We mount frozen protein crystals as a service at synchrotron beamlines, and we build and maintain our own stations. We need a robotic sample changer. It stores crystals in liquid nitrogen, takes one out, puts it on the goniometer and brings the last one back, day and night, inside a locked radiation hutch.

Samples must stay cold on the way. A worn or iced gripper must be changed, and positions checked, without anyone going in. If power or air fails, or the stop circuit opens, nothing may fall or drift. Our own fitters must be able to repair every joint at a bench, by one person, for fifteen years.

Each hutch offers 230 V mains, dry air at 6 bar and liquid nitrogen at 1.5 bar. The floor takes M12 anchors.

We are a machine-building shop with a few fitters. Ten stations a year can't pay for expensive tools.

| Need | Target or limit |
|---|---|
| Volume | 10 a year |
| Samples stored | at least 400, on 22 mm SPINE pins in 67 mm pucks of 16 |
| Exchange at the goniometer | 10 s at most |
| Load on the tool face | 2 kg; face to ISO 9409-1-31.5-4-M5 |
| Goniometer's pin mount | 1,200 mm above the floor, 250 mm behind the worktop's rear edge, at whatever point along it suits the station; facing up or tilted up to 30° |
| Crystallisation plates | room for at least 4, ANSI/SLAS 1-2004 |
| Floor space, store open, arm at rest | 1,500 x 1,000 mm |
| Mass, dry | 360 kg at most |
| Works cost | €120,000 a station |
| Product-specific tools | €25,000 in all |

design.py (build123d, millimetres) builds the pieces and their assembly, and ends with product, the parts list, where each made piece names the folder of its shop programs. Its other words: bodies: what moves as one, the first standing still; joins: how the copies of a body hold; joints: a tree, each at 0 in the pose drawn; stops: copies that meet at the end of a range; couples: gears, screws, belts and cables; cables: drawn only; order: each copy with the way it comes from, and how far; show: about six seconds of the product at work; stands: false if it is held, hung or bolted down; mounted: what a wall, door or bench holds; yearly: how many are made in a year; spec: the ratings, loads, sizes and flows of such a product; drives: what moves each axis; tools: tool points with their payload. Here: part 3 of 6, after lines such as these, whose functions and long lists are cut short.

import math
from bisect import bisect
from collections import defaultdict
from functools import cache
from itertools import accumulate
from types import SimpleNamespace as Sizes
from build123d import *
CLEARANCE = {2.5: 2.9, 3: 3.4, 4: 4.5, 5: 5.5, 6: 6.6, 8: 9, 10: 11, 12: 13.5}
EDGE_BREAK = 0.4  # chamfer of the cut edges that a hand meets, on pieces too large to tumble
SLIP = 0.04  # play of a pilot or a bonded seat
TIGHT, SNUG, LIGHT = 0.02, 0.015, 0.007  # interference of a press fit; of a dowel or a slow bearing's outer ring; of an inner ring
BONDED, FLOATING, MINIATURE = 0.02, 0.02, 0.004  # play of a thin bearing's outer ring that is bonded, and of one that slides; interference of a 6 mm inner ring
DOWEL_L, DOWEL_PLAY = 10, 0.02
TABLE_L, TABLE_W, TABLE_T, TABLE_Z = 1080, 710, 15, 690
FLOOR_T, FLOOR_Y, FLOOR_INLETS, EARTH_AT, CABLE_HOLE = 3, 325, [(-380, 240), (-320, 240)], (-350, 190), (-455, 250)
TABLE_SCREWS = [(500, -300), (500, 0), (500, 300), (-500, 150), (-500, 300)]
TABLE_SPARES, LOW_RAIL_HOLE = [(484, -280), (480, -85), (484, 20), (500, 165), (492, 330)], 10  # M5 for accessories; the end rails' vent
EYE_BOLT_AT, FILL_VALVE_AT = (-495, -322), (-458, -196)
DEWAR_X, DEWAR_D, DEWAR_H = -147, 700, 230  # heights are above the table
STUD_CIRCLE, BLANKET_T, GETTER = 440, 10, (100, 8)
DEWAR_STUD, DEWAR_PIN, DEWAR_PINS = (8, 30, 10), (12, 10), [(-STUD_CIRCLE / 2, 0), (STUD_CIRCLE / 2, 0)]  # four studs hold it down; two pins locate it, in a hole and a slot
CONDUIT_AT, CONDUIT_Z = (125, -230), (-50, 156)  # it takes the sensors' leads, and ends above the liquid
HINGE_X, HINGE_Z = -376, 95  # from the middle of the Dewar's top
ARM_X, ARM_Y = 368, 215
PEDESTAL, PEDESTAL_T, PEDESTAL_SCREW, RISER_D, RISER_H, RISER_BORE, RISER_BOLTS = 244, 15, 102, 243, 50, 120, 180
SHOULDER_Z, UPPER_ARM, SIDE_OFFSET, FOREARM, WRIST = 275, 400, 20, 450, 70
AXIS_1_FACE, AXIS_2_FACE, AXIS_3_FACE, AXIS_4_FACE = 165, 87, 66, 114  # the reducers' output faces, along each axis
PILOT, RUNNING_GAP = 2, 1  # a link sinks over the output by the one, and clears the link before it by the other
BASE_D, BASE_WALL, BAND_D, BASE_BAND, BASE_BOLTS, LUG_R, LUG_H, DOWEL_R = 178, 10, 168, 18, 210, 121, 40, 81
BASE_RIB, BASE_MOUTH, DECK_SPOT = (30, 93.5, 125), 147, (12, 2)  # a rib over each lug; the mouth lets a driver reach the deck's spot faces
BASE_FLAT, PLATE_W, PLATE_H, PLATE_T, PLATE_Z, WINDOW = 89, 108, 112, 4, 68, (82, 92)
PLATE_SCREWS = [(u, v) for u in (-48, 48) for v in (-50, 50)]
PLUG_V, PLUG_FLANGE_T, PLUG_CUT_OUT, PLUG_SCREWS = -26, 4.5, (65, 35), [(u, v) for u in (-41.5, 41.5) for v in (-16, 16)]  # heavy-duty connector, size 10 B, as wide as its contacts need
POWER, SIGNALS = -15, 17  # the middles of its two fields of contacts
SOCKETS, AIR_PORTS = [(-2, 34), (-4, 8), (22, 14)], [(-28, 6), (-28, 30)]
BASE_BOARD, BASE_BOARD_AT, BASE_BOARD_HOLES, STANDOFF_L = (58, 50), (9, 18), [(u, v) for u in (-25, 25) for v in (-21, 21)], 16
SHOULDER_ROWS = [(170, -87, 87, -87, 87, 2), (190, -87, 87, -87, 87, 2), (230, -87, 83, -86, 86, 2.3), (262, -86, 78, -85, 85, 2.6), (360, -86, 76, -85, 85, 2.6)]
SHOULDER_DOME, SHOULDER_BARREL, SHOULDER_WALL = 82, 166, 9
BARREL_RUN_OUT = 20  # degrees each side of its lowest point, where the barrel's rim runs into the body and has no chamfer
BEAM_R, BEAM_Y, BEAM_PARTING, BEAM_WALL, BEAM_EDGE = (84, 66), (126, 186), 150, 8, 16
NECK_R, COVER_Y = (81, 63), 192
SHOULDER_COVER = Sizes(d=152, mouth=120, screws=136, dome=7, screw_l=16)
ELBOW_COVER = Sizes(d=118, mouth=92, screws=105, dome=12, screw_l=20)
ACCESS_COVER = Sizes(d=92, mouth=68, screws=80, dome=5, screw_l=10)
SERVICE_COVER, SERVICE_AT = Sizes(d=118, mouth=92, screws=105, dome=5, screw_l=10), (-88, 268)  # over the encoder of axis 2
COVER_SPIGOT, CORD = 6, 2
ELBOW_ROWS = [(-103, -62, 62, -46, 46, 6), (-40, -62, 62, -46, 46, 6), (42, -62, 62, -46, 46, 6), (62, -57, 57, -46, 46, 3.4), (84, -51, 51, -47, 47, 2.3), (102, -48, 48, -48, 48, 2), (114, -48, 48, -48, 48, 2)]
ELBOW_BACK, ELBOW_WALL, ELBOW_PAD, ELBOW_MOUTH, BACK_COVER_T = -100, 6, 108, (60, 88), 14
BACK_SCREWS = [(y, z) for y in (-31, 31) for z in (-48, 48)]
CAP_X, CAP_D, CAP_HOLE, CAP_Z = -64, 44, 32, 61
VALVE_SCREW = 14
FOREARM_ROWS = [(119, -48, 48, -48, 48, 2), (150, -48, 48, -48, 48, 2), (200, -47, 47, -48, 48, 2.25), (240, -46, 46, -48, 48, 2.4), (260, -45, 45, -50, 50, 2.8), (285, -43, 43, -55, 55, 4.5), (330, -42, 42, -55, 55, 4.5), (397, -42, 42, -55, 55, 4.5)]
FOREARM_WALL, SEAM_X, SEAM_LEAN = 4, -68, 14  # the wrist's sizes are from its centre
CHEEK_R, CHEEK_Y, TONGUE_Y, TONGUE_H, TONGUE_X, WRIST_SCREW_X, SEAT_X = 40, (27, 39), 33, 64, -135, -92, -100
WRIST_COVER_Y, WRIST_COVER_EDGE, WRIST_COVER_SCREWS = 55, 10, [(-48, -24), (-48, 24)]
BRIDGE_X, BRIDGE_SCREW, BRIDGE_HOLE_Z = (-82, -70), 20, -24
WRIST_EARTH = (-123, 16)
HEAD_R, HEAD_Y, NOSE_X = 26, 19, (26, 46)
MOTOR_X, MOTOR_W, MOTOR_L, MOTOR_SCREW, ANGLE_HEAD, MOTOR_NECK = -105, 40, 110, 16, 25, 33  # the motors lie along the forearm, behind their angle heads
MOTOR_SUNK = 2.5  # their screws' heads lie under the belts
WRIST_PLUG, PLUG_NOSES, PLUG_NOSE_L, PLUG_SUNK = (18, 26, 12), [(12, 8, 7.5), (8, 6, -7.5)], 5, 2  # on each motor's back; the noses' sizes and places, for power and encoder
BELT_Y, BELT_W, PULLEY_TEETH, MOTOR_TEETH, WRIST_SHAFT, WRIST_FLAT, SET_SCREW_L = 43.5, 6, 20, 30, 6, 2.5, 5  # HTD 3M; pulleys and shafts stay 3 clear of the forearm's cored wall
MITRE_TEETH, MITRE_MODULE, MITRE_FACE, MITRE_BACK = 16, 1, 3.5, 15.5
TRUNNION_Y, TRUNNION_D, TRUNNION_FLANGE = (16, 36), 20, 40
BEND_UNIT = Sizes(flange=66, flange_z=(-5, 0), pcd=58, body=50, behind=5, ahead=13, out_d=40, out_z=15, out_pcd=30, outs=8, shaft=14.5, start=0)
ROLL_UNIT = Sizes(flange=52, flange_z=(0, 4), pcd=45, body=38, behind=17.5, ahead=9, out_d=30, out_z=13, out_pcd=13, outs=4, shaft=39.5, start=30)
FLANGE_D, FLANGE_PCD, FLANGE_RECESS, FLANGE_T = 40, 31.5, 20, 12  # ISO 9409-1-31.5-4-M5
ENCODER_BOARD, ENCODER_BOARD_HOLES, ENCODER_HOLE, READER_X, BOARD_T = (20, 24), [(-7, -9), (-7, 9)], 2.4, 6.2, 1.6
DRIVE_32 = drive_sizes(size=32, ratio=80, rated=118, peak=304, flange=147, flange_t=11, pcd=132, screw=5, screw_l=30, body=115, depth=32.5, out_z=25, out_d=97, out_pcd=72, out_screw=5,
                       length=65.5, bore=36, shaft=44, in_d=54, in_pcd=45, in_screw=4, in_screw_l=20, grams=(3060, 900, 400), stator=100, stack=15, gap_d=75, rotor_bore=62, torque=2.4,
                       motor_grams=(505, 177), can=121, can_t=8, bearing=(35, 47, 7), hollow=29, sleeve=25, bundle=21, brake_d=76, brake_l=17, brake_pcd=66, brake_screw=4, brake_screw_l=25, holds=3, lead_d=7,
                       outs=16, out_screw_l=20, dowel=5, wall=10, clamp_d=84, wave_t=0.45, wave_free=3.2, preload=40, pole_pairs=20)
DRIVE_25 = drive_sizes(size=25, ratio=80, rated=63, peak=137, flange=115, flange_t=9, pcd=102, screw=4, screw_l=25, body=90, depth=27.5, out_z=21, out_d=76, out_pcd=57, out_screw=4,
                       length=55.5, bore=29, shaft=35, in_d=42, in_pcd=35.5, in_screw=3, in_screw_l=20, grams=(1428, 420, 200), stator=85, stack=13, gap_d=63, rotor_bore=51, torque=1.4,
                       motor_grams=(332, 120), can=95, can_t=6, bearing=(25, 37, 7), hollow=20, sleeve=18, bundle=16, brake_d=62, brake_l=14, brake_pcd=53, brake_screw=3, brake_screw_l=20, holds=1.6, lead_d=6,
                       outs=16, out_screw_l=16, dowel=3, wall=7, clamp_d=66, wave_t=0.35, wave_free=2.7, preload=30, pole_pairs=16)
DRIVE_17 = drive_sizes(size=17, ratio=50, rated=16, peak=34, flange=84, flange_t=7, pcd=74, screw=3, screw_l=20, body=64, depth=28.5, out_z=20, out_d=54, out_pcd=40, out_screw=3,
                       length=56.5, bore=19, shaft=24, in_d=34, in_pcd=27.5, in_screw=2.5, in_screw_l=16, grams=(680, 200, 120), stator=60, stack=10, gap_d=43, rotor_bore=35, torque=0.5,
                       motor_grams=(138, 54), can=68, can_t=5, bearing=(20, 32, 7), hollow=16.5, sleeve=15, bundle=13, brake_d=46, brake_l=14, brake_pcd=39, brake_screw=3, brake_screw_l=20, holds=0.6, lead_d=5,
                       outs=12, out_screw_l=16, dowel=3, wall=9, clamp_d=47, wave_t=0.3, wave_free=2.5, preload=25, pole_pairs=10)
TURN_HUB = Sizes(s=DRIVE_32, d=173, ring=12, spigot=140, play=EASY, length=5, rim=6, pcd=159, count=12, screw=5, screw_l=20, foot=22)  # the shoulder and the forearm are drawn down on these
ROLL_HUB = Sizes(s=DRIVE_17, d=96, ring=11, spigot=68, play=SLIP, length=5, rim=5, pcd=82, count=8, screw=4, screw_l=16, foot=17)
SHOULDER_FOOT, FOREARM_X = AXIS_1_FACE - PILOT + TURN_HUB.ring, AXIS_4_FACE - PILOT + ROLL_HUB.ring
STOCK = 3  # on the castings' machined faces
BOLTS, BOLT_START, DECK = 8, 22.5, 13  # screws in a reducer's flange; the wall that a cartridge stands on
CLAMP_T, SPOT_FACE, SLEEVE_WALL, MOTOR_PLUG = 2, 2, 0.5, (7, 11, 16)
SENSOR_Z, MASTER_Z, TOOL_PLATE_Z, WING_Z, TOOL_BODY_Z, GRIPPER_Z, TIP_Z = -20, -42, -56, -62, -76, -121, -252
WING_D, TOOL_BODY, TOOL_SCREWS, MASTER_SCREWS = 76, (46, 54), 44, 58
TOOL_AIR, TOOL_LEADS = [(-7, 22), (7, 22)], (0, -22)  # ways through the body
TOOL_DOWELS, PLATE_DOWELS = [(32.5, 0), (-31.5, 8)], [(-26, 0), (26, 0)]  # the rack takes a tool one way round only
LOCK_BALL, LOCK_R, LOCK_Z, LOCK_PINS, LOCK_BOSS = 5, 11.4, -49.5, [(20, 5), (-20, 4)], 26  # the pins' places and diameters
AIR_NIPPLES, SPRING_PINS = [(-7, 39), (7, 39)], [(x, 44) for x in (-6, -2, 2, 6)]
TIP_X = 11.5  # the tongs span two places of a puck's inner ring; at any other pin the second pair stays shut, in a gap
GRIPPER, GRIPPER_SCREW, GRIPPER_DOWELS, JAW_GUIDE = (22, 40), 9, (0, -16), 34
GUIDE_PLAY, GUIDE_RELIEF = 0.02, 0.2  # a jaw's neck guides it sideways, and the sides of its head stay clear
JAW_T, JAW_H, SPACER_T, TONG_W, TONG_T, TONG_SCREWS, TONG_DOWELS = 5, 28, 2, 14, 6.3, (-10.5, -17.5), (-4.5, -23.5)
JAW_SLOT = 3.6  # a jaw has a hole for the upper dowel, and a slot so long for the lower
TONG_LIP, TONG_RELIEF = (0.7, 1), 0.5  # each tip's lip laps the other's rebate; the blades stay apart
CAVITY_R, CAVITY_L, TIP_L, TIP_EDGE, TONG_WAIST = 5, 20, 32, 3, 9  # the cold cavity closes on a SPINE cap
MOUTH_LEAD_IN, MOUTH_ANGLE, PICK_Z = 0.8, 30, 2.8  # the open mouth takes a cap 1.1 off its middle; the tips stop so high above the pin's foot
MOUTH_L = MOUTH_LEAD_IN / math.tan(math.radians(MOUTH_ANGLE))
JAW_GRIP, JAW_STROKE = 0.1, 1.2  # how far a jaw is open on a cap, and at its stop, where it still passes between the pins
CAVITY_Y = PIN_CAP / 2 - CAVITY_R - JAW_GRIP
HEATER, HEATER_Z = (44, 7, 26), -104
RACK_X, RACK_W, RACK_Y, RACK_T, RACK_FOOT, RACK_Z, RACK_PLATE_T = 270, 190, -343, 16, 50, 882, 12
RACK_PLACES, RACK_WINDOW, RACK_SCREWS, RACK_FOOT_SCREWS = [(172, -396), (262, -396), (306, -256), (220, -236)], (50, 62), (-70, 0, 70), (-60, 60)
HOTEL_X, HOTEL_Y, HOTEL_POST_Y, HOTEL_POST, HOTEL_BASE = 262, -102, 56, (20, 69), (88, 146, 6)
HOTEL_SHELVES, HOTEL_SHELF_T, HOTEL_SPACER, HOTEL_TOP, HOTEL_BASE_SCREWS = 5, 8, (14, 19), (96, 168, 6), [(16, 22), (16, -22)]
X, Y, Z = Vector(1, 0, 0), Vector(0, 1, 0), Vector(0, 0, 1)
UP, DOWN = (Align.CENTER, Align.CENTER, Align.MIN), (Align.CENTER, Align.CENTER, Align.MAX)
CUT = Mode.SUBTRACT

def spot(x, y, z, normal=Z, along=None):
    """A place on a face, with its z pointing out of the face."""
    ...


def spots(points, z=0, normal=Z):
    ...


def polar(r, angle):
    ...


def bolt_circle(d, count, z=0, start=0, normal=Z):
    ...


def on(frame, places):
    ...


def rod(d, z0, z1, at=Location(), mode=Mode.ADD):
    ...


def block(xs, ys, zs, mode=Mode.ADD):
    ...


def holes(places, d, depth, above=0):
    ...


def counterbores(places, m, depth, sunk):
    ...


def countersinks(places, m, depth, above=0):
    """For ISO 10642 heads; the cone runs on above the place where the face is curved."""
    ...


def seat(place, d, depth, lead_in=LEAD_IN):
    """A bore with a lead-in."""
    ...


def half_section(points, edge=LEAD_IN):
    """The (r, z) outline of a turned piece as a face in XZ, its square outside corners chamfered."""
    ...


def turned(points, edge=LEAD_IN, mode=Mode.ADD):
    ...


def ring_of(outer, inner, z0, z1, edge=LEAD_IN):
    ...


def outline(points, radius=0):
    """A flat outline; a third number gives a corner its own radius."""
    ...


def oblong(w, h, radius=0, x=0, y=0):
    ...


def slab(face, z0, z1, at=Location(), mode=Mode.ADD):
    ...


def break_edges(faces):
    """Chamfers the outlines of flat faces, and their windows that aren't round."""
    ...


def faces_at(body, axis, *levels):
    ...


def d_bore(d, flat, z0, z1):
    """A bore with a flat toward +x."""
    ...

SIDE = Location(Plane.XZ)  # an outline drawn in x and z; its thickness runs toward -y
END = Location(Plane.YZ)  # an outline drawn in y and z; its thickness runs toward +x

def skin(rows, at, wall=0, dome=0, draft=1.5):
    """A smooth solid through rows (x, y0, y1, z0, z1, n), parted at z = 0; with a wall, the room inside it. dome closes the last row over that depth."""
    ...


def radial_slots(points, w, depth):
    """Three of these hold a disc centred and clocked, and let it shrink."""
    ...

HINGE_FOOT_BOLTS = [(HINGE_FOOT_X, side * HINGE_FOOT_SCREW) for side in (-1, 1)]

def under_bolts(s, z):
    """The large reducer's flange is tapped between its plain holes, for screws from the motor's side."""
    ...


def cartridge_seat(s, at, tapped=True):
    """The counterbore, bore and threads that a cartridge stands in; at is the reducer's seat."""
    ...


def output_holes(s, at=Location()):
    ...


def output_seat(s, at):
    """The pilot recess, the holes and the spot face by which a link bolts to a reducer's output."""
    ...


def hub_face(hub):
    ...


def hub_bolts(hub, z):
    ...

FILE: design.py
def make_hub_flange(hub):
    """It is bolted to a reducer's output; screws from behind draw the link down on its face, round a spigot and a dowel."""
    s, r, spigot = hub.s, hub.d / 2, (hub.spigot - hub.play) / 2
    back, face, pilot = s.out_z - PILOT, hub_face(hub), (s.out_d + SLIP) / 2
    with BuildPart() as flange:
        turned([(s.shaft / 2 + 1, s.out_z), (pilot, s.out_z), (pilot, back), (r, back), (r, face), (spigot, face), (spigot, face + hub.length),
                (spigot - hub.rim, face + hub.length), (spigot - hub.rim, s.link_z), (s.shaft / 2 + 1, s.link_z)])
        output_holes(s)
        counterbores(hub_bolts(hub, back), hub.screw, hub.ring, hub.screw + 0.5)
        holes([spot(hub.pcd / 2, 0, face)], s.dowel - SNUG, hub.ring)
    return flange.part


def hub_socket(hub, at):
    face = hub_face(hub)
    seat(at * spot(0, 0, face, -Z), hub.spigot, hub.length + 2)
    holes(on(at, hub_bolts(hub, face)), hub.screw, hub.foot - 4)
    holes([at * spot(hub.pcd / 2, 0, face, -Z)], hub.s.dowel + DOWEL_PLAY, DOWEL_L / 2 + 2)


def cover_seat(cover, at):
    seat(at, cover.mouth, 12)
    holes(on(at, bolt_circle(cover.screws, 3, 0, 70)), 4, cover.screw_l - cover.dome + 3)  # blind, so that none passes the O-ring


def make_round_cover(cover):
    r, spigot, bevel = cover.d / 2, cover.mouth / 2 - 0.1, (cover.d - cover.screws) / 2 - 5
    groove, hollow = cover.mouth / 2 - 1.5, cover.mouth / 2 - 4
    with BuildPart() as lid:
        turned([(0, cover.dome - 2.5), (hollow, cover.dome - 2.5), (hollow, -COVER_SPIGOT), (spigot, -COVER_SPIGOT), (spigot, -4.5), (groove, -4.5), (groove, -1.8), (spigot, -1.8), (spigot, 0),
                (r, 0), (r, cover.dome - 1.6 * bevel), (r - bevel, cover.dome), (0, cover.dome)], 0)
        countersinks(bolt_circle(cover.screws, 3, cover.dome, 70), 4, cover.dome)
    return lid.part


# ---------------------------------------------------------------- arm links; x is forward, y toward the upper arm's side
def drafted_rod(d, z0, z1, at=Location(), draft=1.5):
    """d at z0, narrowing toward z1."""
    small = d / 2 - abs(z1 - z0) * math.tan(math.radians(draft))
    with Locations(at * spot(0, 0, z0, Z if z1 > z0 else -Z)):
        Cone(d / 2, small, abs(z1 - z0), align=UP)


AXIS_1_SEAT = Pos(0, 0, AXIS_1_FACE - DRIVE_32.out_z)
BASE_H = AXIS_1_FACE - PILOT - RUNNING_GAP
BASE_SCREWS = bolt_circle(BASE_BOLTS, 3, LUG_H, 60)
DECK_SCREWS = on(AXIS_1_SEAT, under_bolts(DRIVE_32, DECK_SPOT[1] - DECK - DRIVE_32.can_t))
BASE_DOWELS = [(0, -DOWEL_R), (0, DOWEL_R)]
PLATE_PLACE = spot(BASE_FLAT, 0, PLATE_Z, X)


def make_table_plate():
    with BuildPart() as plate:
        slab(oblong(TABLE_L, TABLE_W, 3), -TABLE_T, 0)
        break_edges(plate.faces().filter_by(Axis.Z))
        countersinks(spots(TABLE_SCREWS), 8, TABLE_T)
        holes(on(Pos(DEWAR_X, 0), bolt_circle(STUD_CIRCLE, 4, 0, 45)), 11, TABLE_T)
        seat(spot(*TABLE_PINS[0], 0), DEWAR_PIN[0], TABLE_T)
        radial_slots(TABLE_PINS[1:], DEWAR_PIN[0], -TABLE_T)
        holes(on(Pos(DEWAR_X, 0), spots([CONDUIT_AT])), 18, TABLE_T)
        holes(spots(TABLE_SPARES), 5, TABLE_T)
        holes(spots([CABLE_HOLE]), 14, TABLE_T)  # the lid valve's air, and the valves' leads
        holes(spots([FILL_VALVE_AT]), 16, TABLE_T)
        holes(on(Pos(ARM_X, ARM_Y), spots(PEDESTAL_SCREWS)), 10, TABLE_T)
        holes(spots([EYE_BOLT_AT] + [(DEWAR_X + HINGE_X + x, y) for x, y in HINGE_FOOT_BOLTS] + [(RACK_X + x, RACK_BOLT_Y) for x in RACK_FOOT_SCREWS]), 8, TABLE_T)
        holes(on(Pos(HOTEL_X, HOTEL_Y), spots(HOTEL_BASE_SCREWS)), 6, TABLE_T)
    return plate.part


TABLE_PINS = [(DEWAR_X + x, y) for x, y in DEWAR_PINS]
RACK_BOLT_Y = RACK_Y + RACK_FOOT - 20
PEDESTAL_SCREWS = [(u * PEDESTAL_SCREW, v * PEDESTAL_SCREW) for u in (-1, 1) for v in (-1, 1)]
RISER_SCREWS = bolt_circle(RISER_BOLTS, 4, 0, 30, -Z)


def make_pedestal_plate():
    with BuildPart() as plate:
        with BuildSketch() as plan:
            Rectangle(PEDESTAL, PEDESTAL)
            chamfer(plan.vertices(), 14)
        extrude(amount=PEDESTAL_T)
        holes(spots(PEDESTAL_SCREWS, PEDESTAL_T), CLEARANCE[10], PEDESTAL_T)
        countersinks(RISER_SCREWS, 10, PEDESTAL_T)
    return plate.part


def make_pedestal_riser():
    with BuildPart() as riser:
        ring_of(RISER_D, RISER_BORE, 0, RISER_H, 1)
        holes(RISER_SCREWS, 10, 26)
        holes(bolt_circle(BASE_BOLTS, 3, RISER_H, 60), 12, 28)
        holes(spots(BASE_DOWELS, RISER_H), 8 - SNUG, 12)
    return riser.part


@cache
def base_casting():
    """Parted at the mounting face."""
    with BuildPart() as casting:
        drafted_rod(BASE_D, 0, BASE_H + STOCK, draft=1.05)
        extrude(oblong(50, PLATE_W + 8, 5, BASE_FLAT + STOCK - 23), PLATE_Z + PLATE_H / 2 + 4, dir=Z, taper=1.1)
        for angle in (60, 180, 300):
            extrude(Rot(0, 0, angle) * outline([(66, -26), (LUG_R + 1, -15, 8), (LUG_R + 1, 15, 8), (66, 26)]), LUG_H + 2, dir=Z, taper=2.5)
            extrude(Rot(0, 0, angle) * oblong(24, BASE_RIB[0], 4, BASE_RIB[1] - 12), BASE_RIB[2], dir=Z, taper=1.1)
        extrude(casting.faces().sort_by(Axis.Z)[0], STOCK, dir=-Z)
    return casting.part


@cache
def base_core():
    s, r = DRIVE_32, BASE_D / 2 - BASE_WALL - 1
    floor = AXIS_1_SEAT.position.Z - s.can_t
    with BuildPart() as core:
        turned([(0, -30), (BASE_MOUTH / 2, -30), (BASE_MOUTH / 2, 12), (r, 17), (r - 2, floor - DECK - 5), (r - 7, floor - DECK), (s.can / 2 - STOCK, floor - DECK), (s.can / 2 - STOCK, floor + STOCK),
                (s.flange / 2 - STOCK, floor + STOCK), (s.flange / 2 - STOCK, BASE_H + 30), (0, BASE_H + 30)], 0)
        slab(oblong(WINDOW[0] + 2, WINDOW[1] + 2, 9, 0, PLATE_Z), 40, BASE_FLAT - 7, END)
        slab(oblong(PLATE_W - 6, PLATE_H - 12, 9, 0, PLATE_Z), 40, BASE_FLAT - 14, END)
    return core.part


def make_base():
    with BuildPart() as base:
        add(base_casting())
        add(base_core(), mode=CUT)
        rod(300, -10, 0, mode=CUT)
        rod(300, BASE_H, BASE_H + 10, mode=CUT)
        turned([(BAND_D / 2, BASE_H - BASE_BAND), (100, BASE_H - BASE_BAND), (100, BASE_H), (BAND_D / 2, BASE_H)], 0, CUT)
        block((BASE_FLAT, 120), (-62, 62), (0, BASE_H), CUT)
        break_edges(faces_at(base, Axis.Z, BASE_H - BASE_BAND) + faces_at(base, Axis.X, BASE_FLAT))
        cartridge_seat(DRIVE_32, AXIS_1_SEAT, tapped=False)
        holes(DECK_SCREWS, CLEARANCE[DRIVE_32.screw], DECK)
        holes(DECK_SCREWS, DECK_SPOT[0], 0, above=DECK_SPOT[1] + 3)
        holes(BASE_SCREWS, CLEARANCE[12], LUG_H)
        holes(BASE_SCREWS, 22, 0, above=4)
        holes(spots(BASE_DOWELS, 0, -Z), 8.05, 9)
        slab(oblong(*WINDOW, 8), -8, 0, PLATE_PLACE, CUT)
        holes(on(PLATE_PLACE, spots(PLATE_SCREWS)), 4, 12)
    return base.part


STANDOFFS = [(BASE_BOARD_AT[0] + u, BASE_BOARD_AT[1] + v) for u, v in BASE_BOARD_HOLES]

def make_connector_plate():
    with BuildPart() as plate:
        slab(oblong(PLATE_W, PLATE_H, 4), 0, PLATE_T)
        holes(spots(PLATE_SCREWS, PLATE_T), CLEARANCE[4], PLATE_T)
        slab(oblong(*PLUG_CUT_OUT, 3, 0, PLUG_V), 0, PLATE_T, mode=CUT)
        holes(spots([(u, PLUG_V + v) for u, v in PLUG_SCREWS], PLATE_T), 4, PLATE_T)
        holes(spots(STANDOFFS, PLATE_T), 4.2, PLATE_T)
        holes(spots(SOCKETS, PLATE_T), 12, PLATE_T)
        holes(spots(AIR_PORTS, PLATE_T), 8, PLATE_T)
    return plate.part


def make_arm_plug():
    """Heavy-duty rectangular connector: the insert with its 32 power and 55 signal contacts behind the plate, bulkhead housing, lever, hood and gland."""
    back = -PLATE_T - 8
    power = [(POWER + 5 * u - 12.5, 5 * v - 12.5) for u in range(6) for v in range(6) if u % 5 or v % 5]
    signals = [(SIGNALS + 5 * u - 10, 2.8 * v - 14) for u in range(5) for v in range(11)]
    with BuildPart() as plug:
        slab(oblong(PLUG_CUT_OUT[0] - 1, PLUG_CUT_OUT[1] - 1, 3), back, 0)
        holes(spots(power, back, -Z), 3, 2)
        holes(spots(signals, back, -Z), 1.8, 2)
        slab(oblong(93, 43, 4), 0, PLUG_FLANGE_T)
        slab(oblong(70, 40, 4), PLUG_FLANGE_T, 21)
        slab(oblong(80, 16, 3), 13, 21)
        slab(oblong(73, 43, 5), 21, 66)
        rod(32, 66, 74)
        rod(24, 74, 92)
        rod(22, 30, 58, spot(0, 0, 48, X))
        rod(27, 46, 54, spot(0, 0, 48, X))
        holes(spots(PLUG_SCREWS, PLUG_FLANGE_T), CLEARANCE[4], PLUG_FLANGE_T)
    return plug.part


def make_round_fitting(m, d, length):
    """A capped socket or a push-in fitting, screwed into the connector plate."""
    with BuildPart() as fitting:
        turned([(m / 4, -6), (m / 2, -6), (m / 2, 0), (d / 2, 0), (d / 2, 4), (d / 2 - 2, 4), (d / 2 - 2, length - 7), (d / 2 - 0.5, length - 7), (d / 2 - 0.5, length), (m / 4, length)], 0)
    return fitting.part


def make_standoff():
    with BuildPart() as standoff:
        ring_of(4.2, 3, 0, STANDOFF_L, 0)
    return standoff.part


def make_base_board():
    with BuildPart() as board:
        slab(oblong(*BASE_BOARD), 0, BOARD_T)
        holes(spots(BASE_BOARD_HOLES, BOARD_T), 3.2, BOARD_T)
    return board.part


AXIS_2_SEAT = spot(0, AXIS_2_FACE - DRIVE_32.out_z, SHOULDER_Z, Y)
SERVICE_PLACE = spot(0, *SERVICE_AT, -Y)
UPRIGHT = Plane((0, 0, 0), x_dir=Z, z_dir=-X)


@cache
def shoulder_casting():
    """Parted in the plane of axes 1 and 2."""
    with BuildPart() as casting:
        add(skin(SHOULDER_ROWS, UPRIGHT, dome=SHOULDER_DOME))
        rod(SHOULDER_BARREL, -68, DRIVE_32.rim_z + STOCK + 2, AXIS_2_SEAT)
        rod(SERVICE_COVER.d + 2, -30, STOCK + 1, SERVICE_PLACE)
    return casting.part


@cache
def shoulder_core():
    s = DRIVE_32
    with BuildPart() as core:
        add(skin(SHOULDER_ROWS, UPRIGHT, SHOULDER_WALL, SHOULDER_DOME))
        rod(300, 100, SHOULDER_FOOT + TURN_HUB.foot, mode=CUT)
        rod(SHOULDER_BARREL - 4, -s.can_t - DECK, 60, AXIS_2_SEAT, CUT)
        rod(s.can - 2 * STOCK, -40, 0, AXIS_2_SEAT)
        rod(s.flange - 2 * STOCK, STOCK - s.can_t, 60, AXIS_2_SEAT)
        rod(SERVICE_COVER.mouth - 2 * STOCK, -30, 35, SERVICE_PLACE)
        rod(TURN_HUB.spigot - 2 * STOCK - 2, SHOULDER_FOOT - 40, SHOULDER_FOOT + TURN_HUB.foot + 2)
    return core.part


def make_shoulder():
    with BuildPart() as shoulder:
        add(shoulder_casting())
        add(shoulder_core(), mode=CUT)
        rod(300, 100, SHOULDER_FOOT, mode=CUT)
        rod(SHOULDER_BARREL + 8, DRIVE_32.rim_z, 60, AXIS_2_SEAT, CUT)
        rod(SERVICE_COVER.d + 8, 0, 10, SERVICE_PLACE, CUT)
        break_edges(faces_at(shoulder, Axis.Y, SERVICE_AT[0]))
        r, z = SHOULDER_BARREL / 2, DRIVE_32.rim_z
        corner = half_section([(r - 2 * EDGE_BREAK, z + EDGE_BREAK), (r + EDGE_BREAK, z - 2 * EDGE_BREAK), (r + EDGE_BREAK, z + EDGE_BREAK)], 0)
        revolve(AXIS_2_SEAT * Rot(0, 0, 90 + BARREL_RUN_OUT) * corner, Axis(AXIS_2_SEAT), 360 - 2 * BARREL_RUN_OUT, mode=CUT)
        hub_socket(TURN_HUB, AXIS_1_SEAT)
        cover_seat(SERVICE_COVER, SERVICE_PLACE)
        cartridge_seat(DRIVE_32, AXIS_2_SEAT)
    return shoulder.part


AXIS_2_OUTPUT = spot(0, AXIS_2_FACE - DRIVE_32.out_z, 0, Y)
AXIS_3_SEAT = spot(UPPER_ARM, AXIS_3_FACE + DRIVE_25.out_z, 0, -Y, -X)
COVER_PLACES = (spot(0, COVER_Y, 0, Y), spot(UPPER_ARM, COVER_Y, 0, Y))
BARREL_ENDS = (AXIS_2_FACE - PILOT, AXIS_3_FACE + PILOT + RUNNING_GAP, COVER_Y)


def beam_outline(inset, y):
    big, small = (r - inset - abs(y - BEAM_PARTING) * math.tan(math.radians(1.5)) for r in BEAM_R)
    angle = math.degrees(math.acos((big - small) / UPPER_ARM))
    (a, b), (c, d) = polar(big, angle), polar(small, angle)
    edges = [Edge.make_three_point_arc((a, y, b), (-big, y, 0), (a, y, -b)), Edge.make_line((a, y, -b), (UPPER_ARM + c, y, -d)),
             Edge.make_three_point_arc((UPPER_ARM + c, y, -d), (UPPER_ARM + small, y, 0), (UPPER_ARM + c, y, d)), Edge.make_line((UPPER_ARM + c, y, d), (a, y, b))]
    return Face(Wire(edges))


@cache
def beam(wall):
    with BuildPart() as body:
        loft([beam_outline(wall, y) for y in (BEAM_Y[0] + wall, BEAM_PARTING, BEAM_Y[1] - wall)], ruled=True)
        sides = body.faces().sort_by(Axis.Y)
        fillet(sides[0].edges() + sides[-1].edges(), BEAM_EDGE - wall)
    return body.part


@cache
def upper_arm_casting():
    """Parted along the beam; the barrels draw along their axes."""
    with BuildPart() as casting:
        add(beam(0))
        for x, r, face, cover in ((0, NECK_R[0], AXIS_2_FACE - PILOT, SHOULDER_COVER), (UPPER_ARM, NECK_R[1], AXIS_3_FACE + PILOT + RUNNING_GAP, ELBOW_COVER)):
            drafted_rod(2 * r + 3, BEAM_PARTING - 4, face - STOCK, spot(x, 0, 0, Y), 1.1)
            drafted_rod(cover.d + 4, BEAM_PARTING + 10, COVER_Y + STOCK, spot(x, 0, 0, Y))
    return casting.part


@cache
def upper_arm_core():
    s = DRIVE_25
    with BuildPart() as core:
        add(beam(BEAM_WALL))
        rod(2 * NECK_R[0] - 12, AXIS_2_FACE + DRIVE_32.wall + SPOT_FACE, BEAM_PARTING - 4, spot(0, 0, 0, Y))
        rod(2 * NECK_R[1] - 11, -s.can_t - DECK, AXIS_3_SEAT.position.Y - BEAM_PARTING + 4, AXIS_3_SEAT)
        rod(s.can - 2 * STOCK, -30, 0, AXIS_3_SEAT)
        rod(s.flange - 2 * STOCK, STOCK - s.can_t, 50, AXIS_3_SEAT)
        rod(DRIVE_32.shaft - 4, -5, 45, AXIS_2_OUTPUT)
        for place, cover in zip(COVER_PLACES, (SHOULDER_COVER, ELBOW_COVER)):
            rod(cover.mouth - 2 * STOCK, -20, 30, place)
    return core.part


def make_upper_arm():
    with BuildPart() as arm:
        add(upper_arm_casting())
        add(upper_arm_core(), mode=CUT)
        rod(200, 0, DRIVE_32.out_z - PILOT, AXIS_2_OUTPUT, CUT)
        rod(200, DRIVE_25.rim_z, 40, AXIS_3_SEAT, CUT)
        output_seat(DRIVE_32, AXIS_2_OUTPUT)
        cartridge_seat(DRIVE_25, AXIS_3_SEAT)
        for place, cover in zip(COVER_PLACES, (SHOULDER_COVER, ELBOW_COVER)):
            rod(200, 0, 10, place, CUT)
            cover_seat(cover, place)
        break_edges(faces_at(arm, Axis.Y, *BARREL_ENDS))
    return arm.part


LEVEL = Plane((0, 0, 0), x_dir=X, z_dir=Y)
ELBOW_SIDE = AXIS_3_FACE + PILOT - SIDE_OFFSET
AXIS_3_OUTPUT = spot(0, AXIS_3_FACE + DRIVE_25.out_z - SIDE_OFFSET, 0, -Y)
AXIS_4_SEAT = spot(AXIS_4_FACE - DRIVE_17.out_z, 0, 0, X)
ACCESS_PLACE, BACK_PLACE, CAP_PLACE = spot(0, -ELBOW_SIDE, 0, -Y), spot(ELBOW_BACK, 0, 0, -X), spot(CAP_X, 0, CAP_Z)


@cache
def elbow_casting():
    """Parted on its upright middle plane."""
    with BuildPart() as casting:
        add(skin(ELBOW_ROWS, LEVEL))
        drafted_rod(ELBOW_PAD, 30, ELBOW_SIDE + STOCK, spot(0, 0, 0, Y))
        drafted_rod(ACCESS_COVER.d + 4, 30, ELBOW_SIDE + STOCK, spot(0, 0, 0, -Y))
    return casting.part


@cache
def elbow_core():
    s, inside = DRIVE_17, ELBOW_SIDE - PILOT - DRIVE_25.wall - SPOT_FACE
    with BuildPart() as core:
        add(skin(ELBOW_ROWS, LEVEL, ELBOW_WALL))
        rod(300, -8, 20, BACK_PLACE, CUT)
        rod(300, -s.can_t - DECK, 40, AXIS_4_SEAT, CUT)
        for side in (-1, 1):
            rod(ACCESS_COVER.d, inside, 60, spot(0, 0, 0, Y * side), CUT)
        slab(oblong(*ELBOW_MOUTH, 20), -12, 30, BACK_PLACE)
        rod(ACCESS_COVER.mouth - 2 * STOCK, -20, 30, ACCESS_PLACE)
        rod(s.can - 2 * STOCK, -25, 0, AXIS_4_SEAT)
        rod(s.flange - 2 * STOCK, STOCK - s.can_t, 45, AXIS_4_SEAT)
    return core.part


def make_elbow():
    with BuildPart() as elbow:
        add(elbow_casting())
        add(elbow_core(), mode=CUT)
        rod(300, 0, 10, BACK_PLACE, CUT)
        rod(300, DRIVE_17.rim_z, 40, AXIS_4_SEAT, CUT)
        for side in (-1, 1):
            rod(ELBOW_PAD + 10, ELBOW_SIDE, 60, spot(0, 0, 0, Y * side), CUT)
        break_edges(faces_at(elbow, Axis.Y, -ELBOW_SIDE, ELBOW_SIDE))
        output_seat(DRIVE_25, AXIS_3_OUTPUT)
        cartridge_seat(DRIVE_17, AXIS_4_SEAT)
        cover_seat(ACCESS_COVER, ACCESS_PLACE)
        holes(on(BACK_PLACE, spots(BACK_SCREWS)), 4, 11)
        holes([CAP_PLACE], CAP_D + 1, 0, above=3)
        holes([CAP_PLACE], CAP_HOLE, 8)
    return elbow.part


VALVE_BOSSES = [spot(ELBOW_BACK - 3, 0, z, X) for z in (-VALVE_SCREW - 18, VALVE_SCREW - 18)]


def make_elbow_back_cover():
    _, y0, y1, z0, z1, n = ELBOW_ROWS[0]
    rows = [(ELBOW_BACK - depth, y0 + inset, y1 - inset, z0 + inset, z1 - inset, n) for depth, inset in ((BACK_COVER_T, 8), (13, 4.6), (11, 2), (8, 0.5), (4, 0), (0, 0))]
    with BuildPart() as cover:
        add(skin(rows, LEVEL))
        slab(oblong(*ELBOW_MOUTH, 20), 0, BACK_COVER_T - 3, BACK_PLACE, CUT)
        for place in VALVE_BOSSES:
            rod(8, -9, 0, place)
        holes(VALVE_BOSSES, 2.4, 9)
        counterbores(on(BACK_PLACE, spots(BACK_SCREWS, BACK_COVER_T)), 4, BACK_COVER_T, 5)
    return cover.part


def make_tool_valves():
    """Three 3/2 solenoid valves on one base: one opens each pair of tongs, and one unlocks the tool changer."""
    with BuildPart() as valves:
        slab(oblong(40, 38, 3), 0, 6)
        for x in (-13, 0, 13):
            block((x - 6, x + 6), (-10, 10), (6, 26))
        holes(spots([(0, -VALVE_SCREW), (0, VALVE_SCREW)], 6), 3.2, 6)
    return valves.part


def make_elbow_cap():
    r = CAP_HOLE / 2
    with BuildPart() as cap:
        turned([(0, 0), (r - 1.2, 0), (r - 1.2, -8), (r - 0.2, -8), (r + 0.4, -6), (r + 0.4, -5.6), (r, -5.6), (r, 0), (CAP_D / 2, 0), (CAP_D / 2, 3), (CAP_D / 2 - 3, 5), (0, 5)], 0)
    return cap.part


def seam_x(z):
    return SEAM_X + z * math.tan(math.radians(SEAM_LEAN))


def beyond_seam(x=0, side=1):
    return outline([(x + seam_x(-70), -70), (x + seam_x(70), 70), (x + side * 200, 70), (x + side * 200, -70)])


WRIST_SCREWS = [(WRIST_SCREW_X, u * sum(CHEEK_Y) / 2, v) for u in (-1, 1) for v in (-1, 1)]
WRIST_SCREW_Z = 39.5


@cache
def forearm_casting():
    return skin(FOREARM_ROWS, LEVEL)


@cache
def forearm_core():
    with BuildPart() as core:
        add(skin(FOREARM_ROWS, LEVEL, FOREARM_WALL))
        rod(120, 100, FOREARM_X + ROLL_HUB.foot, END, CUT)
        rod(ROLL_HUB.spigot - 5, 90, 160, END)
        slab(oblong(70, 50, 15), FOREARM_ROWS[-1][0] - 10, FOREARM_ROWS[-1][0] + 30, END)
        for side in (-1, 1):
            block((FOREARM + SEAT_X - 2, FOREARM), (-60, 60), (side * (TONGUE_H / 2 - 2.5), side * 60), CUT)
    return core.part


def make_forearm():
    with BuildPart() as arm:
        add(forearm_casting())
        add(forearm_core(), mode=CUT)
        rod(120, 100, FOREARM_X, END, CUT)
        slab(beyond_seam(FOREARM), -70, 70, SIDE, CUT)
        hub_socket(ROLL_HUB, AXIS_4_SEAT)
        slab(oblong(92, TONGUE_H + SLIP, 6.5), FOREARM + SEAT_X - 3, FOREARM, END, CUT)
        countersinks([spot(FOREARM + x, y, v * WRIST_SCREW_Z, Z * v) for x, y, v in WRIST_SCREWS], 4, 9, above=2.5)
    return arm.part


# ---------------------------------------------------------------- wrist, from its centre
BEND_SEAT = spot(0, -TONGUE_Y, 0, Y)
ROLL_SEAT = spot(NOSE_X[1], 0, 0, X)
MOTOR_SCREWS = [(MOTOR_SCREW, MOTOR_SCREW), (-MOTOR_SCREW, -MOTOR_SCREW)]
WRIST_EARTH_PLACE = spot(WRIST_EARTH[0], -CHEEK_Y[1], WRIST_EARTH[1], -Y, -X)
HEAD_BOLTS = [polar(BEND_UNIT.out_pcd / 2, 22.5 + 45 * k) for k in range(1, 7)]


def motor_place(side):
    return spot(MOTOR_X, side * TONGUE_Y, 0, Y * side)


def across(side, y):
    """A place on the wrist's side, drawn in x and z."""
    return lambda x, z: spot(x, side * y, z, Y * side)


def make_cheek(side):
    """side 1 holds the trunnion's bearing and the motor of axis 6, side -1 the reducer and the motor of axis 5."""
    r, h, tongue, (inner, outer) = CHEEK_R, TONGUE_H / 2, MOTOR_W / 2 + 3, CHEEK_Y
    span = lambda a, b: sorted((-side * a, -side * b))
    edge = lambda v: [(seam_x(v * r), v * r), (seam_x(v * h), v * h), (SEAT_X + 1, v * h), (SEAT_X - 8, v * tongue, 8), (TONGUE_X, v * tongue, 4)]
    with BuildPart() as cheek:
        slab(outline([(0, r), *edge(1), *reversed(edge(-1)), (0, -r)]), *span(inner, outer), SIDE)
        rod(2 * r, *span(inner, outer), SIDE)
        holes([across(side, outer)(seam_x(v * h), v * h) for v in (-1, 1)], 5, outer - inner)  # corner reliefs
        pocket = [(BRIDGE_X[0] - 1, -21, 3.5), (BRIDGE_X[0] - 1, 21, 3.5), (SEAT_X - 2, 21), (SEAT_X - 2, 40), (TONGUE_X - 5, 40), (TONGUE_X - 5, -40), (SEAT_X - 2, -40), (SEAT_X - 2, -21)]
        slab(outline(pocket), *span(inner, TONGUE_Y), SIDE, CUT)
        slab(oblong(23, 20.4, 10.1), 0, outer, motor_place(side), CUT)
        for u, v in MOTOR_SCREWS:
            slab(oblong(5.6, 3.4, 1.65, u, v), 0, outer, motor_place(side), CUT)  # slots, to tension the belt
            slab(oblong(8.6, 6.4, 3.1, u, v), outer - TONGUE_Y - MOTOR_SUNK, outer, motor_place(side), CUT)
        counterbores([across(side, outer)(sum(BRIDGE_X) / 2, v * BRIDGE_SCREW) for v in (-1, 1)], 4, outer - inner, 4.5)
        holes([across(side, outer)(x, z) for x, z in WRIST_COVER_SCREWS], 3, outer - inner)
        holes([spot(x, y, v * h, Z * v) for x, y, v in WRIST_SCREWS if y * side > 0], 4, 9)
        if side > 0:
            seat(spot(0, inner, 0, -Y), 32 - SNUG, 7)
            holes([spot(0, outer, 0, Y)], 28, outer - inner)
        else:
            holes([spot(0, -outer, 0, -Y)], BEND_UNIT.flange + 1, outer - TONGUE_Y)
            seat(spot(0, -TONGUE_Y, 0, -Y), BEND_UNIT.body + SLIP, TONGUE_Y - inner)
            holes(on(BEND_SEAT, bolt_circle(BEND_UNIT.pcd, 6, 0, BEND_UNIT.start, -Z)), 3, TONGUE_Y - inner)
            holes([WRIST_EARTH_PLACE], 4, outer - TONGUE_Y)
    return cheek.part


def make_wrist_bridge():
    with BuildPart() as bridge:
        block(BRIDGE_X, (-CHEEK_Y[0], CHEEK_Y[0]), (-TONGUE_H / 2, TONGUE_H / 2))
        holes([across(side, CHEEK_Y[0])(sum(BRIDGE_X) / 2, v * BRIDGE_SCREW) for side in (-1, 1) for v in (-1, 1)], 4, 13)
        holes([spot(BRIDGE_X[1], 0, BRIDGE_HOLE_Z, X)], 9, 12)  # air and signals for the tool
    return bridge.part


@cache
def cover_form(side, wall):
    r = CHEEK_R - wall
    with BuildPart() as form:
        slab(outline([(0, r), (-120, r), (-120, -r), (0, -r)]), *sorted((-side * CHEEK_Y[1], -side * (WRIST_COVER_Y - wall))), SIDE)
        rod(2 * r, *sorted((-side * CHEEK_Y[1], -side * (WRIST_COVER_Y - wall))), SIDE)
        fillet(form.faces().sort_by(Axis.Y)[-(side > 0)].edges().sort_by(Axis.X)[1:], WRIST_COVER_EDGE - wall)
    return form.part


def make_wrist_cover(side):
    depth, places = WRIST_COVER_Y - CHEEK_Y[1], [across(side, WRIST_COVER_Y)(x, z) for x, z in WRIST_COVER_SCREWS]
    with BuildPart() as cover:
        add(cover_form(side, 0))
        add(cover_form(side, 2.5), mode=CUT)
        for place in places:
            rod(9, -depth, -1, place)
        counterbores(places, 3, depth, 4)
        slab(beyond_seam(0.2, -1), -70, 70, SIDE, CUT)
    return cover.part


def make_wrist_head():
    with BuildPart() as head:
        rod(2 * HEAD_R, -HEAD_Y, HEAD_Y, SIDE)
        block((0, NOSE_X[0]), (-HEAD_Y, HEAD_Y), (-HEAD_R, HEAD_R))
        rod(2 * HEAD_R - 0.4, *NOSE_X, END)
        holes([spot(0, -HEAD_Y, 0, -Y)], BEND_UNIT.out_d + SLIP, 1)
        seat(spot(0, HEAD_Y, 0, Y), TRUNNION_D + SLIP, HEAD_Y + 10)
        seat(ROLL_SEAT, ROLL_UNIT.body + SLIP, ROLL_UNIT.behind + 0.5)
        holes([ROLL_SEAT], 19, NOSE_X[1])
        holes(on(ROLL_SEAT, bolt_circle(ROLL_UNIT.pcd, 6, 0, ROLL_UNIT.start)), 3, 10)
        holes([spot(x, HEAD_Y, z, Y) for x, z in HEAD_BOLTS], CLEARANCE[3], 2 * HEAD_Y)
    return head.part


TRUNNION_BOLT_Y = 22.5


def make_trunnion():
    """Along z, with the wrist's y as its heights."""
    (y0, y1), r, flange, shoulder, seat_r = TRUNNION_Y, TRUNNION_D / 2, TRUNNION_FLANGE / 2, CHEEK_Y[0], (13 + BONDED) / 2
    with BuildPart() as trunnion:
        turned([(seat_r, y0), (r, y0), (r, HEAD_Y), (flange, HEAD_Y), (flange, shoulder - 1), (r + 1.4, shoulder - 1), (r + 1.4, shoulder), (r + LIGHT / 2, shoulder), (r + LIGHT / 2, y1),
                (seat_r, y1), (seat_r, y1 - 5), (5.5, y1 - 5), (5.5, y0 + 5), (seat_r, y0 + 5)], 0.3)
        counterbores(spots(HEAD_BOLTS, shoulder - 1), 3, shoulder - 1 - HEAD_Y, shoulder - 1 - TRUNNION_BOLT_Y)
    return trunnion.part


SHAFT_END, PULLEY_Y = BELT_Y + 4, BELT_Y - 4


def make_cross_shaft():
    r = (WRIST_SHAFT + MINIATURE) / 2
    with BuildPart() as shaft:
        turned([(0, 6.5), (r, 6.5), (r, SHAFT_END), (0, SHAFT_END)], 0.3)
        for span in ((0, MITRE_BACK), (PULLEY_Y, SHAFT_END)):
            block((WRIST_FLAT, 5), (-5, 5), span, CUT)
    return shaft.part


def make_mitre_gear():
    """Spherical involute teeth; the cone's apex is the origin."""
    pitch, cone = math.pi / 4, MITRE_TEETH * MITRE_MODULE / math.sqrt(2)
    base = math.asin(math.sin(pitch) * math.cos(math.radians(20)))
    root, tip = pitch - math.atan(1.3 * MITRE_MODULE / cone), pitch + math.atan(MITRE_MODULE / cone)
    involute = lambda g: math.acos(math.cos(g) / math.cos(base)) / math.sin(base) - math.acos(math.tan(base) / math.tan(g)) if g > base else 0
    half = lambda g: math.pi / (2 * MITRE_TEETH) - 0.008 + involute(pitch) - involute(g)
    flank = (root, base + 0.012, pitch + 0.012, tip)
    star = [(math.tan(g), 2 * math.pi * k / MITRE_TEETH + side * half(g)) for k in range(MITRE_TEETH) for side in (-1, 1) for g in flank[::-side]]
    cone_point = lambda along, out: ((along + out) / math.sqrt(2), (along - out) / math.sqrt(2))
    front, back = cone_point(cone - MITRE_FACE, -1.4), cone_point(cone, -2)
    with BuildPart() as gear:
        loft([Face(Wire.make_polygon([(z * t * math.cos(a), z * t * math.sin(a), z) for t, a in star])) for z in (3, MITRE_BACK + 1)], ruled=True)
        turned([(0, front[1]), front, cone_point(cone - MITRE_FACE, 2), cone_point(cone, 2), back, (5.5, back[1]), (5.5, MITRE_BACK), (0, MITRE_BACK)], 0, Mode.INTERSECT)
        d_bore(WRIST_SHAFT + SLIP, WRIST_FLAT + SLIP / 2, 0, MITRE_BACK)
    return gear.part


def pulley_d(teeth):
    return round(3 * teeth / math.pi - 0.76, 2)


def set_screw_place(r):
    return spot(r, 0, BELT_W / 2 + 1, X)


def make_pulley(teeth, flanged):
    """The motor's has no flanges, so that the belt slides on; a set screw bears on the shaft's flat."""
    d = pulley_d(teeth)
    with BuildPart() as pulley:
        with BuildSketch():
            Circle(d / 2)
            with PolarLocations(d / 2 - 0.3, teeth):
                Circle(0.9, mode=CUT)
        extrude(amount=BELT_W + 2)
        for z in (0, BELT_W + 1.2) * flanged:
            rod(d + 4, z, z + 0.8)
        d_bore(WRIST_SHAFT + SLIP, WRIST_FLAT + SLIP / 2, 0, BELT_W + 2)
        holes([set_screw_place(d / 2)], 3, d / 2)
    return pulley.part


def belt_outline(out):
    big, small = (pulley_d(teeth) / 2 + out for teeth in (MOTOR_TEETH, PULLEY_TEETH))
    angle = math.degrees(math.acos((big - small) / -MOTOR_X))
    (a, b), (c, d) = polar(big, angle), polar(small, angle)
    return Face(Wire([Edge.make_three_point_arc((MOTOR_X + a, b), (MOTOR_X - big, 0), (MOTOR_X + a, -b)), Edge.make_line((MOTOR_X + a, -b), (c, -d)),
                      Edge.make_three_point_arc((c, -d), (small, 0), (c, d)), Edge.make_line((c, d), (MOTOR_X + a, b))]))


def make_belt():
    with BuildPart() as belt:
        slab(belt_outline(1.3), -BELT_W / 2, BELT_W / 2)
        slab(belt_outline(0), -BELT_W / 2, BELT_W / 2, mode=CUT)
    return belt.part


MOTOR_BODY = spot(-MOTOR_NECK, 0, -ANGLE_HEAD / 2, -X)
MOTOR_BACK = MOTOR_BODY * Pos(0, 0, MOTOR_L)


def make_wrist_motor():
    """Servo motor with its brake and encoder on a bevel angle head, from the head's mounting face; its sockets are in its back."""
    with BuildPart() as motor:
        slab(oblong(MOTOR_W, MOTOR_W, 4), -ANGLE_HEAD, 0)
        rod(ANGLE_HEAD - 1, MOTOR_W / 2 - MOTOR_NECK, 0, MOTOR_BODY)
        slab(oblong(MOTOR_W, MOTOR_W, 9), 0, MOTOR_L - 24, MOTOR_BODY)
        rod(MOTOR_W - 2, MOTOR_L - 24, MOTOR_L, MOTOR_BODY)
        rod(20, 0, 2)
        rod(22.4, 4 - ANGLE_HEAD, -6, mode=CUT)
        rod(WRIST_SHAFT + 0.2, -6, 2, mode=CUT)
        holes(spots(MOTOR_SCREWS) + [MOTOR_BACK], 3, 7)
        for w, h, y in PLUG_NOSES:
            slab(oblong(w + 0.2, h + 0.2, 1, 0, y), -PLUG_NOSE_L - 0.5, 0, MOTOR_BACK, CUT)
    return motor.part


def make_wrist_plug():
    """Angled, with its leads toward +x; its unequal noses key it, and a screw locks it."""
    w, length, h = WRIST_PLUG
    with BuildPart() as plug:
        slab(oblong(w, length, 3), 0, h)
        for a, b, y in PLUG_NOSES:
            slab(oblong(a, b, 1, 0, y), -PLUG_NOSE_L, 0)
        counterbores([spot(0, 0, h)], 3, h, PLUG_SUNK)
    return plug.part


def flatted_stub(z0, z1, flat):
    rod(WRIST_SHAFT, z0, z1)
    block((WRIST_FLAT, 5), (-5, 5), flat, CUT)


def make_wrist_motor_rotor():
    with BuildPart() as rotor:
        rod(22, 4.2 - ANGLE_HEAD, -6.2)
        flatted_stub(-6.2, SHAFT_END - TONGUE_Y, (PULLEY_Y - TONGUE_Y, SHAFT_END))
    return rotor.part


def make_gear_unit_housing(u):
    with BuildPart() as case:
        ring_of(u.body, WRIST_SHAFT + 0.4, -u.behind, u.ahead)
        ring_of(u.flange, u.body - 2, *u.flange_z)
        rod(u.out_d + 0.6, 3, u.ahead, mode=CUT)
        holes(bolt_circle(u.pcd, 6, u.flange_z[1], u.start), CLEARANCE[3], u.flange_z[1] - u.flange_z[0])
    return case.part


def unit_outputs(u):
    return bolt_circle(u.out_pcd, u.outs, u.out_z, 180 / u.outs)


def make_gear_unit_output(u):
    with BuildPart() as output:
        turned([(0, 3.3), (u.out_d / 2, 3.3), (u.out_d / 2, u.out_z), (0, u.out_z)])
        holes(unit_outputs(u), 3, 6)
    return output.part


def make_gear_unit_input(u, flat):
    with BuildPart() as shaft:
        flatted_stub(-u.shaft, 2.8, (-u.shaft, flat - u.shaft))
    return shaft.part


FLANGE_SCREW_Z = 4


def make_tool_flange():
    """Its face is z = 0."""
    r = (FLANGE_D - TIGHT) / 2
    with BuildPart() as flange:
        turned([(0, FLANGE_SCREW_Z), (FLANGE_RECESS / 2, FLANGE_SCREW_Z), (FLANGE_RECESS / 2, 0), (r, 0), (r, FLANGE_T), (ROLL_UNIT.out_d / 2 + SLIP / 2, FLANGE_T),
                (ROLL_UNIT.out_d / 2 + SLIP / 2, FLANGE_T - 1), (0, FLANGE_T - 1)])
        holes(bolt_circle(ROLL_UNIT.out_pcd, 4, FLANGE_SCREW_Z, 45, -Z), CLEARANCE[3], FLANGE_T)
        holes(bolt_circle(FLANGE_PCD, 4, 0, 45, -Z), 5, 9)
        holes([spot(FLANGE_PCD / 2, 0, 0, -Z)], 5 - SNUG, 7)  # dowel
    return flange.part


# ---------------------------------------------------------------- tools, from the flange's face downward
SENSOR_SCREW_Z, MASTER_SCREW_Z, PLATE_SCREW_Z, BODY_SCREW_Z = -10, -30, -48, -66
MASTER_THREADS = bolt_circle(MASTER_SCREWS, 4, SENSOR_Z, 0, -Z)


def make_collision_sensor():
    with BuildPart() as sensor:
        turned([(0, SENSOR_Z), (41, SENSOR_Z), (41, -2), (36, 2), (FLANGE_D / 2, 2), (FLANGE_D / 2, 0), (0, 0)])
        counterbores(bolt_circle(FLANGE_PCD, 4, SENSOR_Z, 45, -Z), 5, -SENSOR_Z, SENSOR_SCREW_Z - SENSOR_Z)
        holes([spot(FLANGE_PCD / 2, 0, 0)], 5.05, 5)
        holes(MASTER_THREADS, 4, 8)
    return sensor.part


LOCK_BALLS = [Rot(0, 0, 30 + 60 * k) * spot(LOCK_R, 0, LOCK_Z, X) for k in range(6)]
PISTON_R, PISTON_STROKE = LOCK_R - LOCK_BALL / 2, 4


def make_changer_master():
    """Two unequal pins locate the tool plate and carry its torque; nipples reach into its contact block, and spring pins touch it."""
    r, tip = LOCK_BOSS / 2, LOCK_Z - 4
    with BuildPart() as master:
        turned([(0, tip), (r - 1, tip), (r, tip + 1), (r, MASTER_Z), (34, MASTER_Z), (37, MASTER_Z + 4), (37, SENSOR_Z), (0, SENSOR_Z)], 0)
        counterbores(bolt_circle(MASTER_SCREWS, 4, MASTER_Z, 0, -Z), 4, SENSOR_Z - MASTER_Z, MASTER_SCREW_Z - MASTER_Z)
        block((-12, 12), (35, 46), (MASTER_Z + 1, SENSOR_Z - 2))
        for x, d in LOCK_PINS:
            rod(d, MASTER_Z - 4, MASTER_Z, Pos(x, 0))
            with Locations((x, 0, MASTER_Z - 4)):
                Cone(d / 2 - 1, d / 2, 1.5, align=DOWN)
        for x, y in AIR_NIPPLES:
            rod(3.9, MASTER_Z - 2.5, MASTER_Z + 1, Pos(x, y))
        holes(spots(AIR_NIPPLES, MASTER_Z - 2.5, -Z), 2, 8)
        for x, y in SPRING_PINS:
            rod(1.5, MASTER_Z, MASTER_Z + 1, Pos(x, y))
        rod(2 * PISTON_R + 0.1, LOCK_Z - 3, LOCK_Z + 5.5 + PISTON_STROKE, mode=CUT)
        holes(LOCK_BALLS, LOCK_BALL + 0.1, LOCK_BALL, above=LOCK_BALL / 2)
    return master.part


def make_changer_piston():
    """A spring holds it down behind the balls; air lifts it, and lets them in."""
    with BuildPart() as piston:
        turned([(0, LOCK_Z - 3), (PISTON_R - 1.1, LOCK_Z - 3), (PISTON_R - 1.1, LOCK_Z - 2), (PISTON_R, LOCK_Z - 0.9), (PISTON_R, LOCK_Z + 5.5), (0, LOCK_Z + 5.5)], 0)
    return piston.part


def make_changer_ball():
    with BuildPart() as ball:
        Sphere(LOCK_BALL / 2)
    return ball.part


def contact_screws(y):
    return [spot(x, y, -50, Y) for x in (-7, 7)]


def make_changer_plate():
    """The balls bear on a 45 degree seat, and draw it up to the master's face."""
    r, reach = LOCK_BOSS / 2 + 0.1, LOCK_R + LOCK_Z + LOCK_BALL / math.sqrt(2)
    with BuildPart() as plate:
        turned([(r + 1.4, TOOL_PLATE_Z), (31, TOOL_PLATE_Z), (31, MASTER_Z), (r, MASTER_Z), (r, reach - r), (r + 1.4, reach - r - 1.4)], 0)
        block((-20, 20), (28, 40), (TOOL_PLATE_Z, MASTER_Z), CUT)
        holes(contact_screws(28), 3, 6)
        counterbores(bolt_circle(TOOL_SCREWS, 4, MASTER_Z, 45), 4, MASTER_Z - TOOL_PLATE_Z, MASTER_Z - PLATE_SCREW_Z)
        for x, d in LOCK_PINS:
            seat(spot(x, 0, MASTER_Z), d + DOWEL_PLAY, 6)
        holes(spots(PLATE_DOWELS, TOOL_PLATE_Z, -Z), 3 + DOWEL_PLAY, DOWEL_L / 2 + 1)
    return plate.part

def make_contact_block():
    with BuildPart() as contacts:
        block((-14, 14), (28, 48), (TOOL_PLATE_Z, MASTER_Z))
        for place in spots(AIR_NIPPLES, MASTER_Z):
            seat(place, 4, 3)
        counterbores(contact_screws(48), 3, 20, 5)
    return contacts.part


GRIPPER_SCREWS = [(u * TIP_X, v * GRIPPER_SCREW) for u in (-1, 1) for v in (-1, 1)]
BODY_DOWELS = [(u * TIP_X, y) for u in (-1, 1) for y in GRIPPER_DOWELS]


def make_tool_body():
    """Its rim rests on the rack, on two dowels."""
    with BuildPart() as body:
        rod(WING_D, WING_Z, TOOL_PLATE_Z)
        slab(oblong(*TOOL_BODY, 5), TOOL_BODY_Z, WING_Z)
        holes(bolt_circle(TOOL_SCREWS, 4, TOOL_PLATE_Z, 45), 4, 12)
        holes(spots(TOOL_DOWELS, TOOL_PLATE_Z), 5.3, TOOL_PLATE_Z - WING_Z)
        holes(spots(PLATE_DOWELS, TOOL_PLATE_Z), 3 - SNUG, TOOL_PLATE_Z - WING_Z)
        holes(spots(BODY_DOWELS, TOOL_BODY_Z, -Z), 3 - SNUG, DOWEL_L / 2 + 1)
        holes(spots([*TOOL_AIR, TOOL_LEADS], TOOL_PLATE_Z), 4.5, TOOL_PLATE_Z - TOOL_BODY_Z)
        counterbores(spots(GRIPPER_SCREWS, TOOL_PLATE_Z), 3, TOOL_PLATE_Z - TOOL_BODY_Z, TOOL_PLATE_Z - BODY_SCREW_Z)
        counterbores([spot(0, 0, TOOL_PLATE_Z)], 5, TOOL_PLATE_Z - TOOL_BODY_Z, TOOL_PLATE_Z - BODY_SCREW_Z)
    return body.part


GRIPPER_THREADS = spots([(0, -GRIPPER_SCREW), (0, GRIPPER_SCREW)], TOOL_BODY_Z) + [spot(0, -GRIPPER[1] / 2, HEATER_Z + 4, -Y)]
JAW_Y = TONG_T + SPACER_T


def guide_section(play=0, relief=0):
    """Of a jaw's T-slot guide, in x and z; the two lie side by side."""
    a, b, low, high = 2 + play, 4 + relief, GRIPPER_Z + 4 - play, GRIPPER_Z + 9 + play
    half = [(a, GRIPPER_Z), (a, low), (b, low), (b, high)]
    return outline([(5 + x, z) for x, z in half] + [(5 - x, z) for x, z in reversed(half)])


def make_gripper():
    with BuildPart() as gripper:
        slab(oblong(*GRIPPER, 2), GRIPPER_Z, TOOL_BODY_Z)
        for turn in (0, 180):
            slab(guide_section(GUIDE_PLAY, GUIDE_RELIEF), -JAW_GUIDE / 2 - JAW_STROKE, JAW_GUIDE / 2 + 0.5, Rot(0, 0, turn) * SIDE, CUT)
        holes(GRIPPER_THREADS, 3, 7)
        holes(spots([(0, y) for y in GRIPPER_DOWELS], TOOL_BODY_Z), 3 + DOWEL_PLAY, DOWEL_L / 2 + 1)
    return gripper.part


def jaw_places(heights, y):
    return [spot(0, y, GRIPPER_Z + z, Y) for z in heights]


def make_jaw():
    with BuildPart() as jaw:
        slab(guide_section(), -JAW_GUIDE / 2, JAW_GUIDE / 2, SIDE)
        block((3, 7), (JAW_Y, JAW_GUIDE / 2), (GRIPPER_Z - 2.5, GRIPPER_Z))
        block((-6, 7), (JAW_Y, JAW_Y + JAW_T), (GRIPPER_Z - JAW_H, GRIPPER_Z - 0.7))
        counterbores(jaw_places(TONG_SCREWS, JAW_Y + JAW_T), 3, JAW_T, 3)
        upper, lower = jaw_places(TONG_DOWELS, JAW_Y + JAW_T)
        holes([upper], 3 + DOWEL_PLAY, JAW_T)
        slab(oblong(3 + DOWEL_PLAY, JAW_SLOT, 1.5), -JAW_T, 0, lower, CUT)
    return jaw.part


def make_tong_insulator():
    with BuildPart() as pad:
        slab(oblong(12, JAW_H - 2, 1.5), 0, SPACER_T)
        holes(spots([(0, z - sum(TONG_SCREWS) / 2) for z in TONG_SCREWS + TONG_DOWELS], SPACER_T), CLEARANCE[3], SPACER_T)
    return pad.part


def make_tong():
    """Half of a cold cavity, on a blade that is waisted to keep the warmth away. Two dowels locate it on its jaw, in a hole and a slot."""
    w, waist, top, (lip, lap) = TONG_W / 2, TONG_WAIST / 2, GRIPPER_Z - 1, TONG_LIP
    half = [(w, top), (w, top - JAW_H), (waist, TIP_Z + TIP_L + 16), (w, TIP_Z + TIP_L + 2), (w, TIP_Z)]
    with BuildPart() as tong:
        block((-w, w), (-lap, TONG_T), (TIP_Z, top))
        chamfer(tong.faces().sort_by(Axis.Y)[-1].edges().filter_by(Axis.Z), TIP_EDGE)
        slab(outline(half + [(-x, z) for x, z in reversed(half)]), -TONG_T, lap, SIDE, Mode.INTERSECT)
        block((-w, w), (-lap, TONG_RELIEF), (TIP_Z + TIP_L, top), CUT)
        block((-w, w - lip), (-lap, 0), (TIP_Z, top), CUT)
        block((-w, lip + 0.1 - w), (0, lap + 0.1), (TIP_Z, top), CUT)
        rod(2 * CAVITY_R, TIP_Z, TIP_Z + CAVITY_L, Pos(0, CAVITY_Y), CUT)
        with Locations((0, CAVITY_Y, TIP_Z + CAVITY_L)):
            Sphere(CAVITY_R, mode=CUT)
        with Locations((0, CAVITY_Y, TIP_Z)):
            Cone(CAVITY_R + MOUTH_LEAD_IN, CAVITY_R, MOUTH_L, align=UP, mode=CUT)
        holes(jaw_places(TONG_SCREWS, TONG_T), 3, TONG_T)
        holes(jaw_places(TONG_DOWELS, TONG_T), 3 - SNUG, TONG_T)
    return tong.part


HEATER_SCREWS = [spot(u * TIP_X, -GRIPPER[1] / 2 - HEATER[1], HEATER_Z + 4, -Y) for u in (-1, 1)]


def make_heater():
    w, t, h = HEATER
    with BuildPart() as heater:
        slab(oblong(w, h, 3, 0, HEATER_Z + 1), GRIPPER[1] / 2, GRIPPER[1] / 2 + t, SIDE)
        counterbores(HEATER_SCREWS, 3, t, 3)
    return heater.part
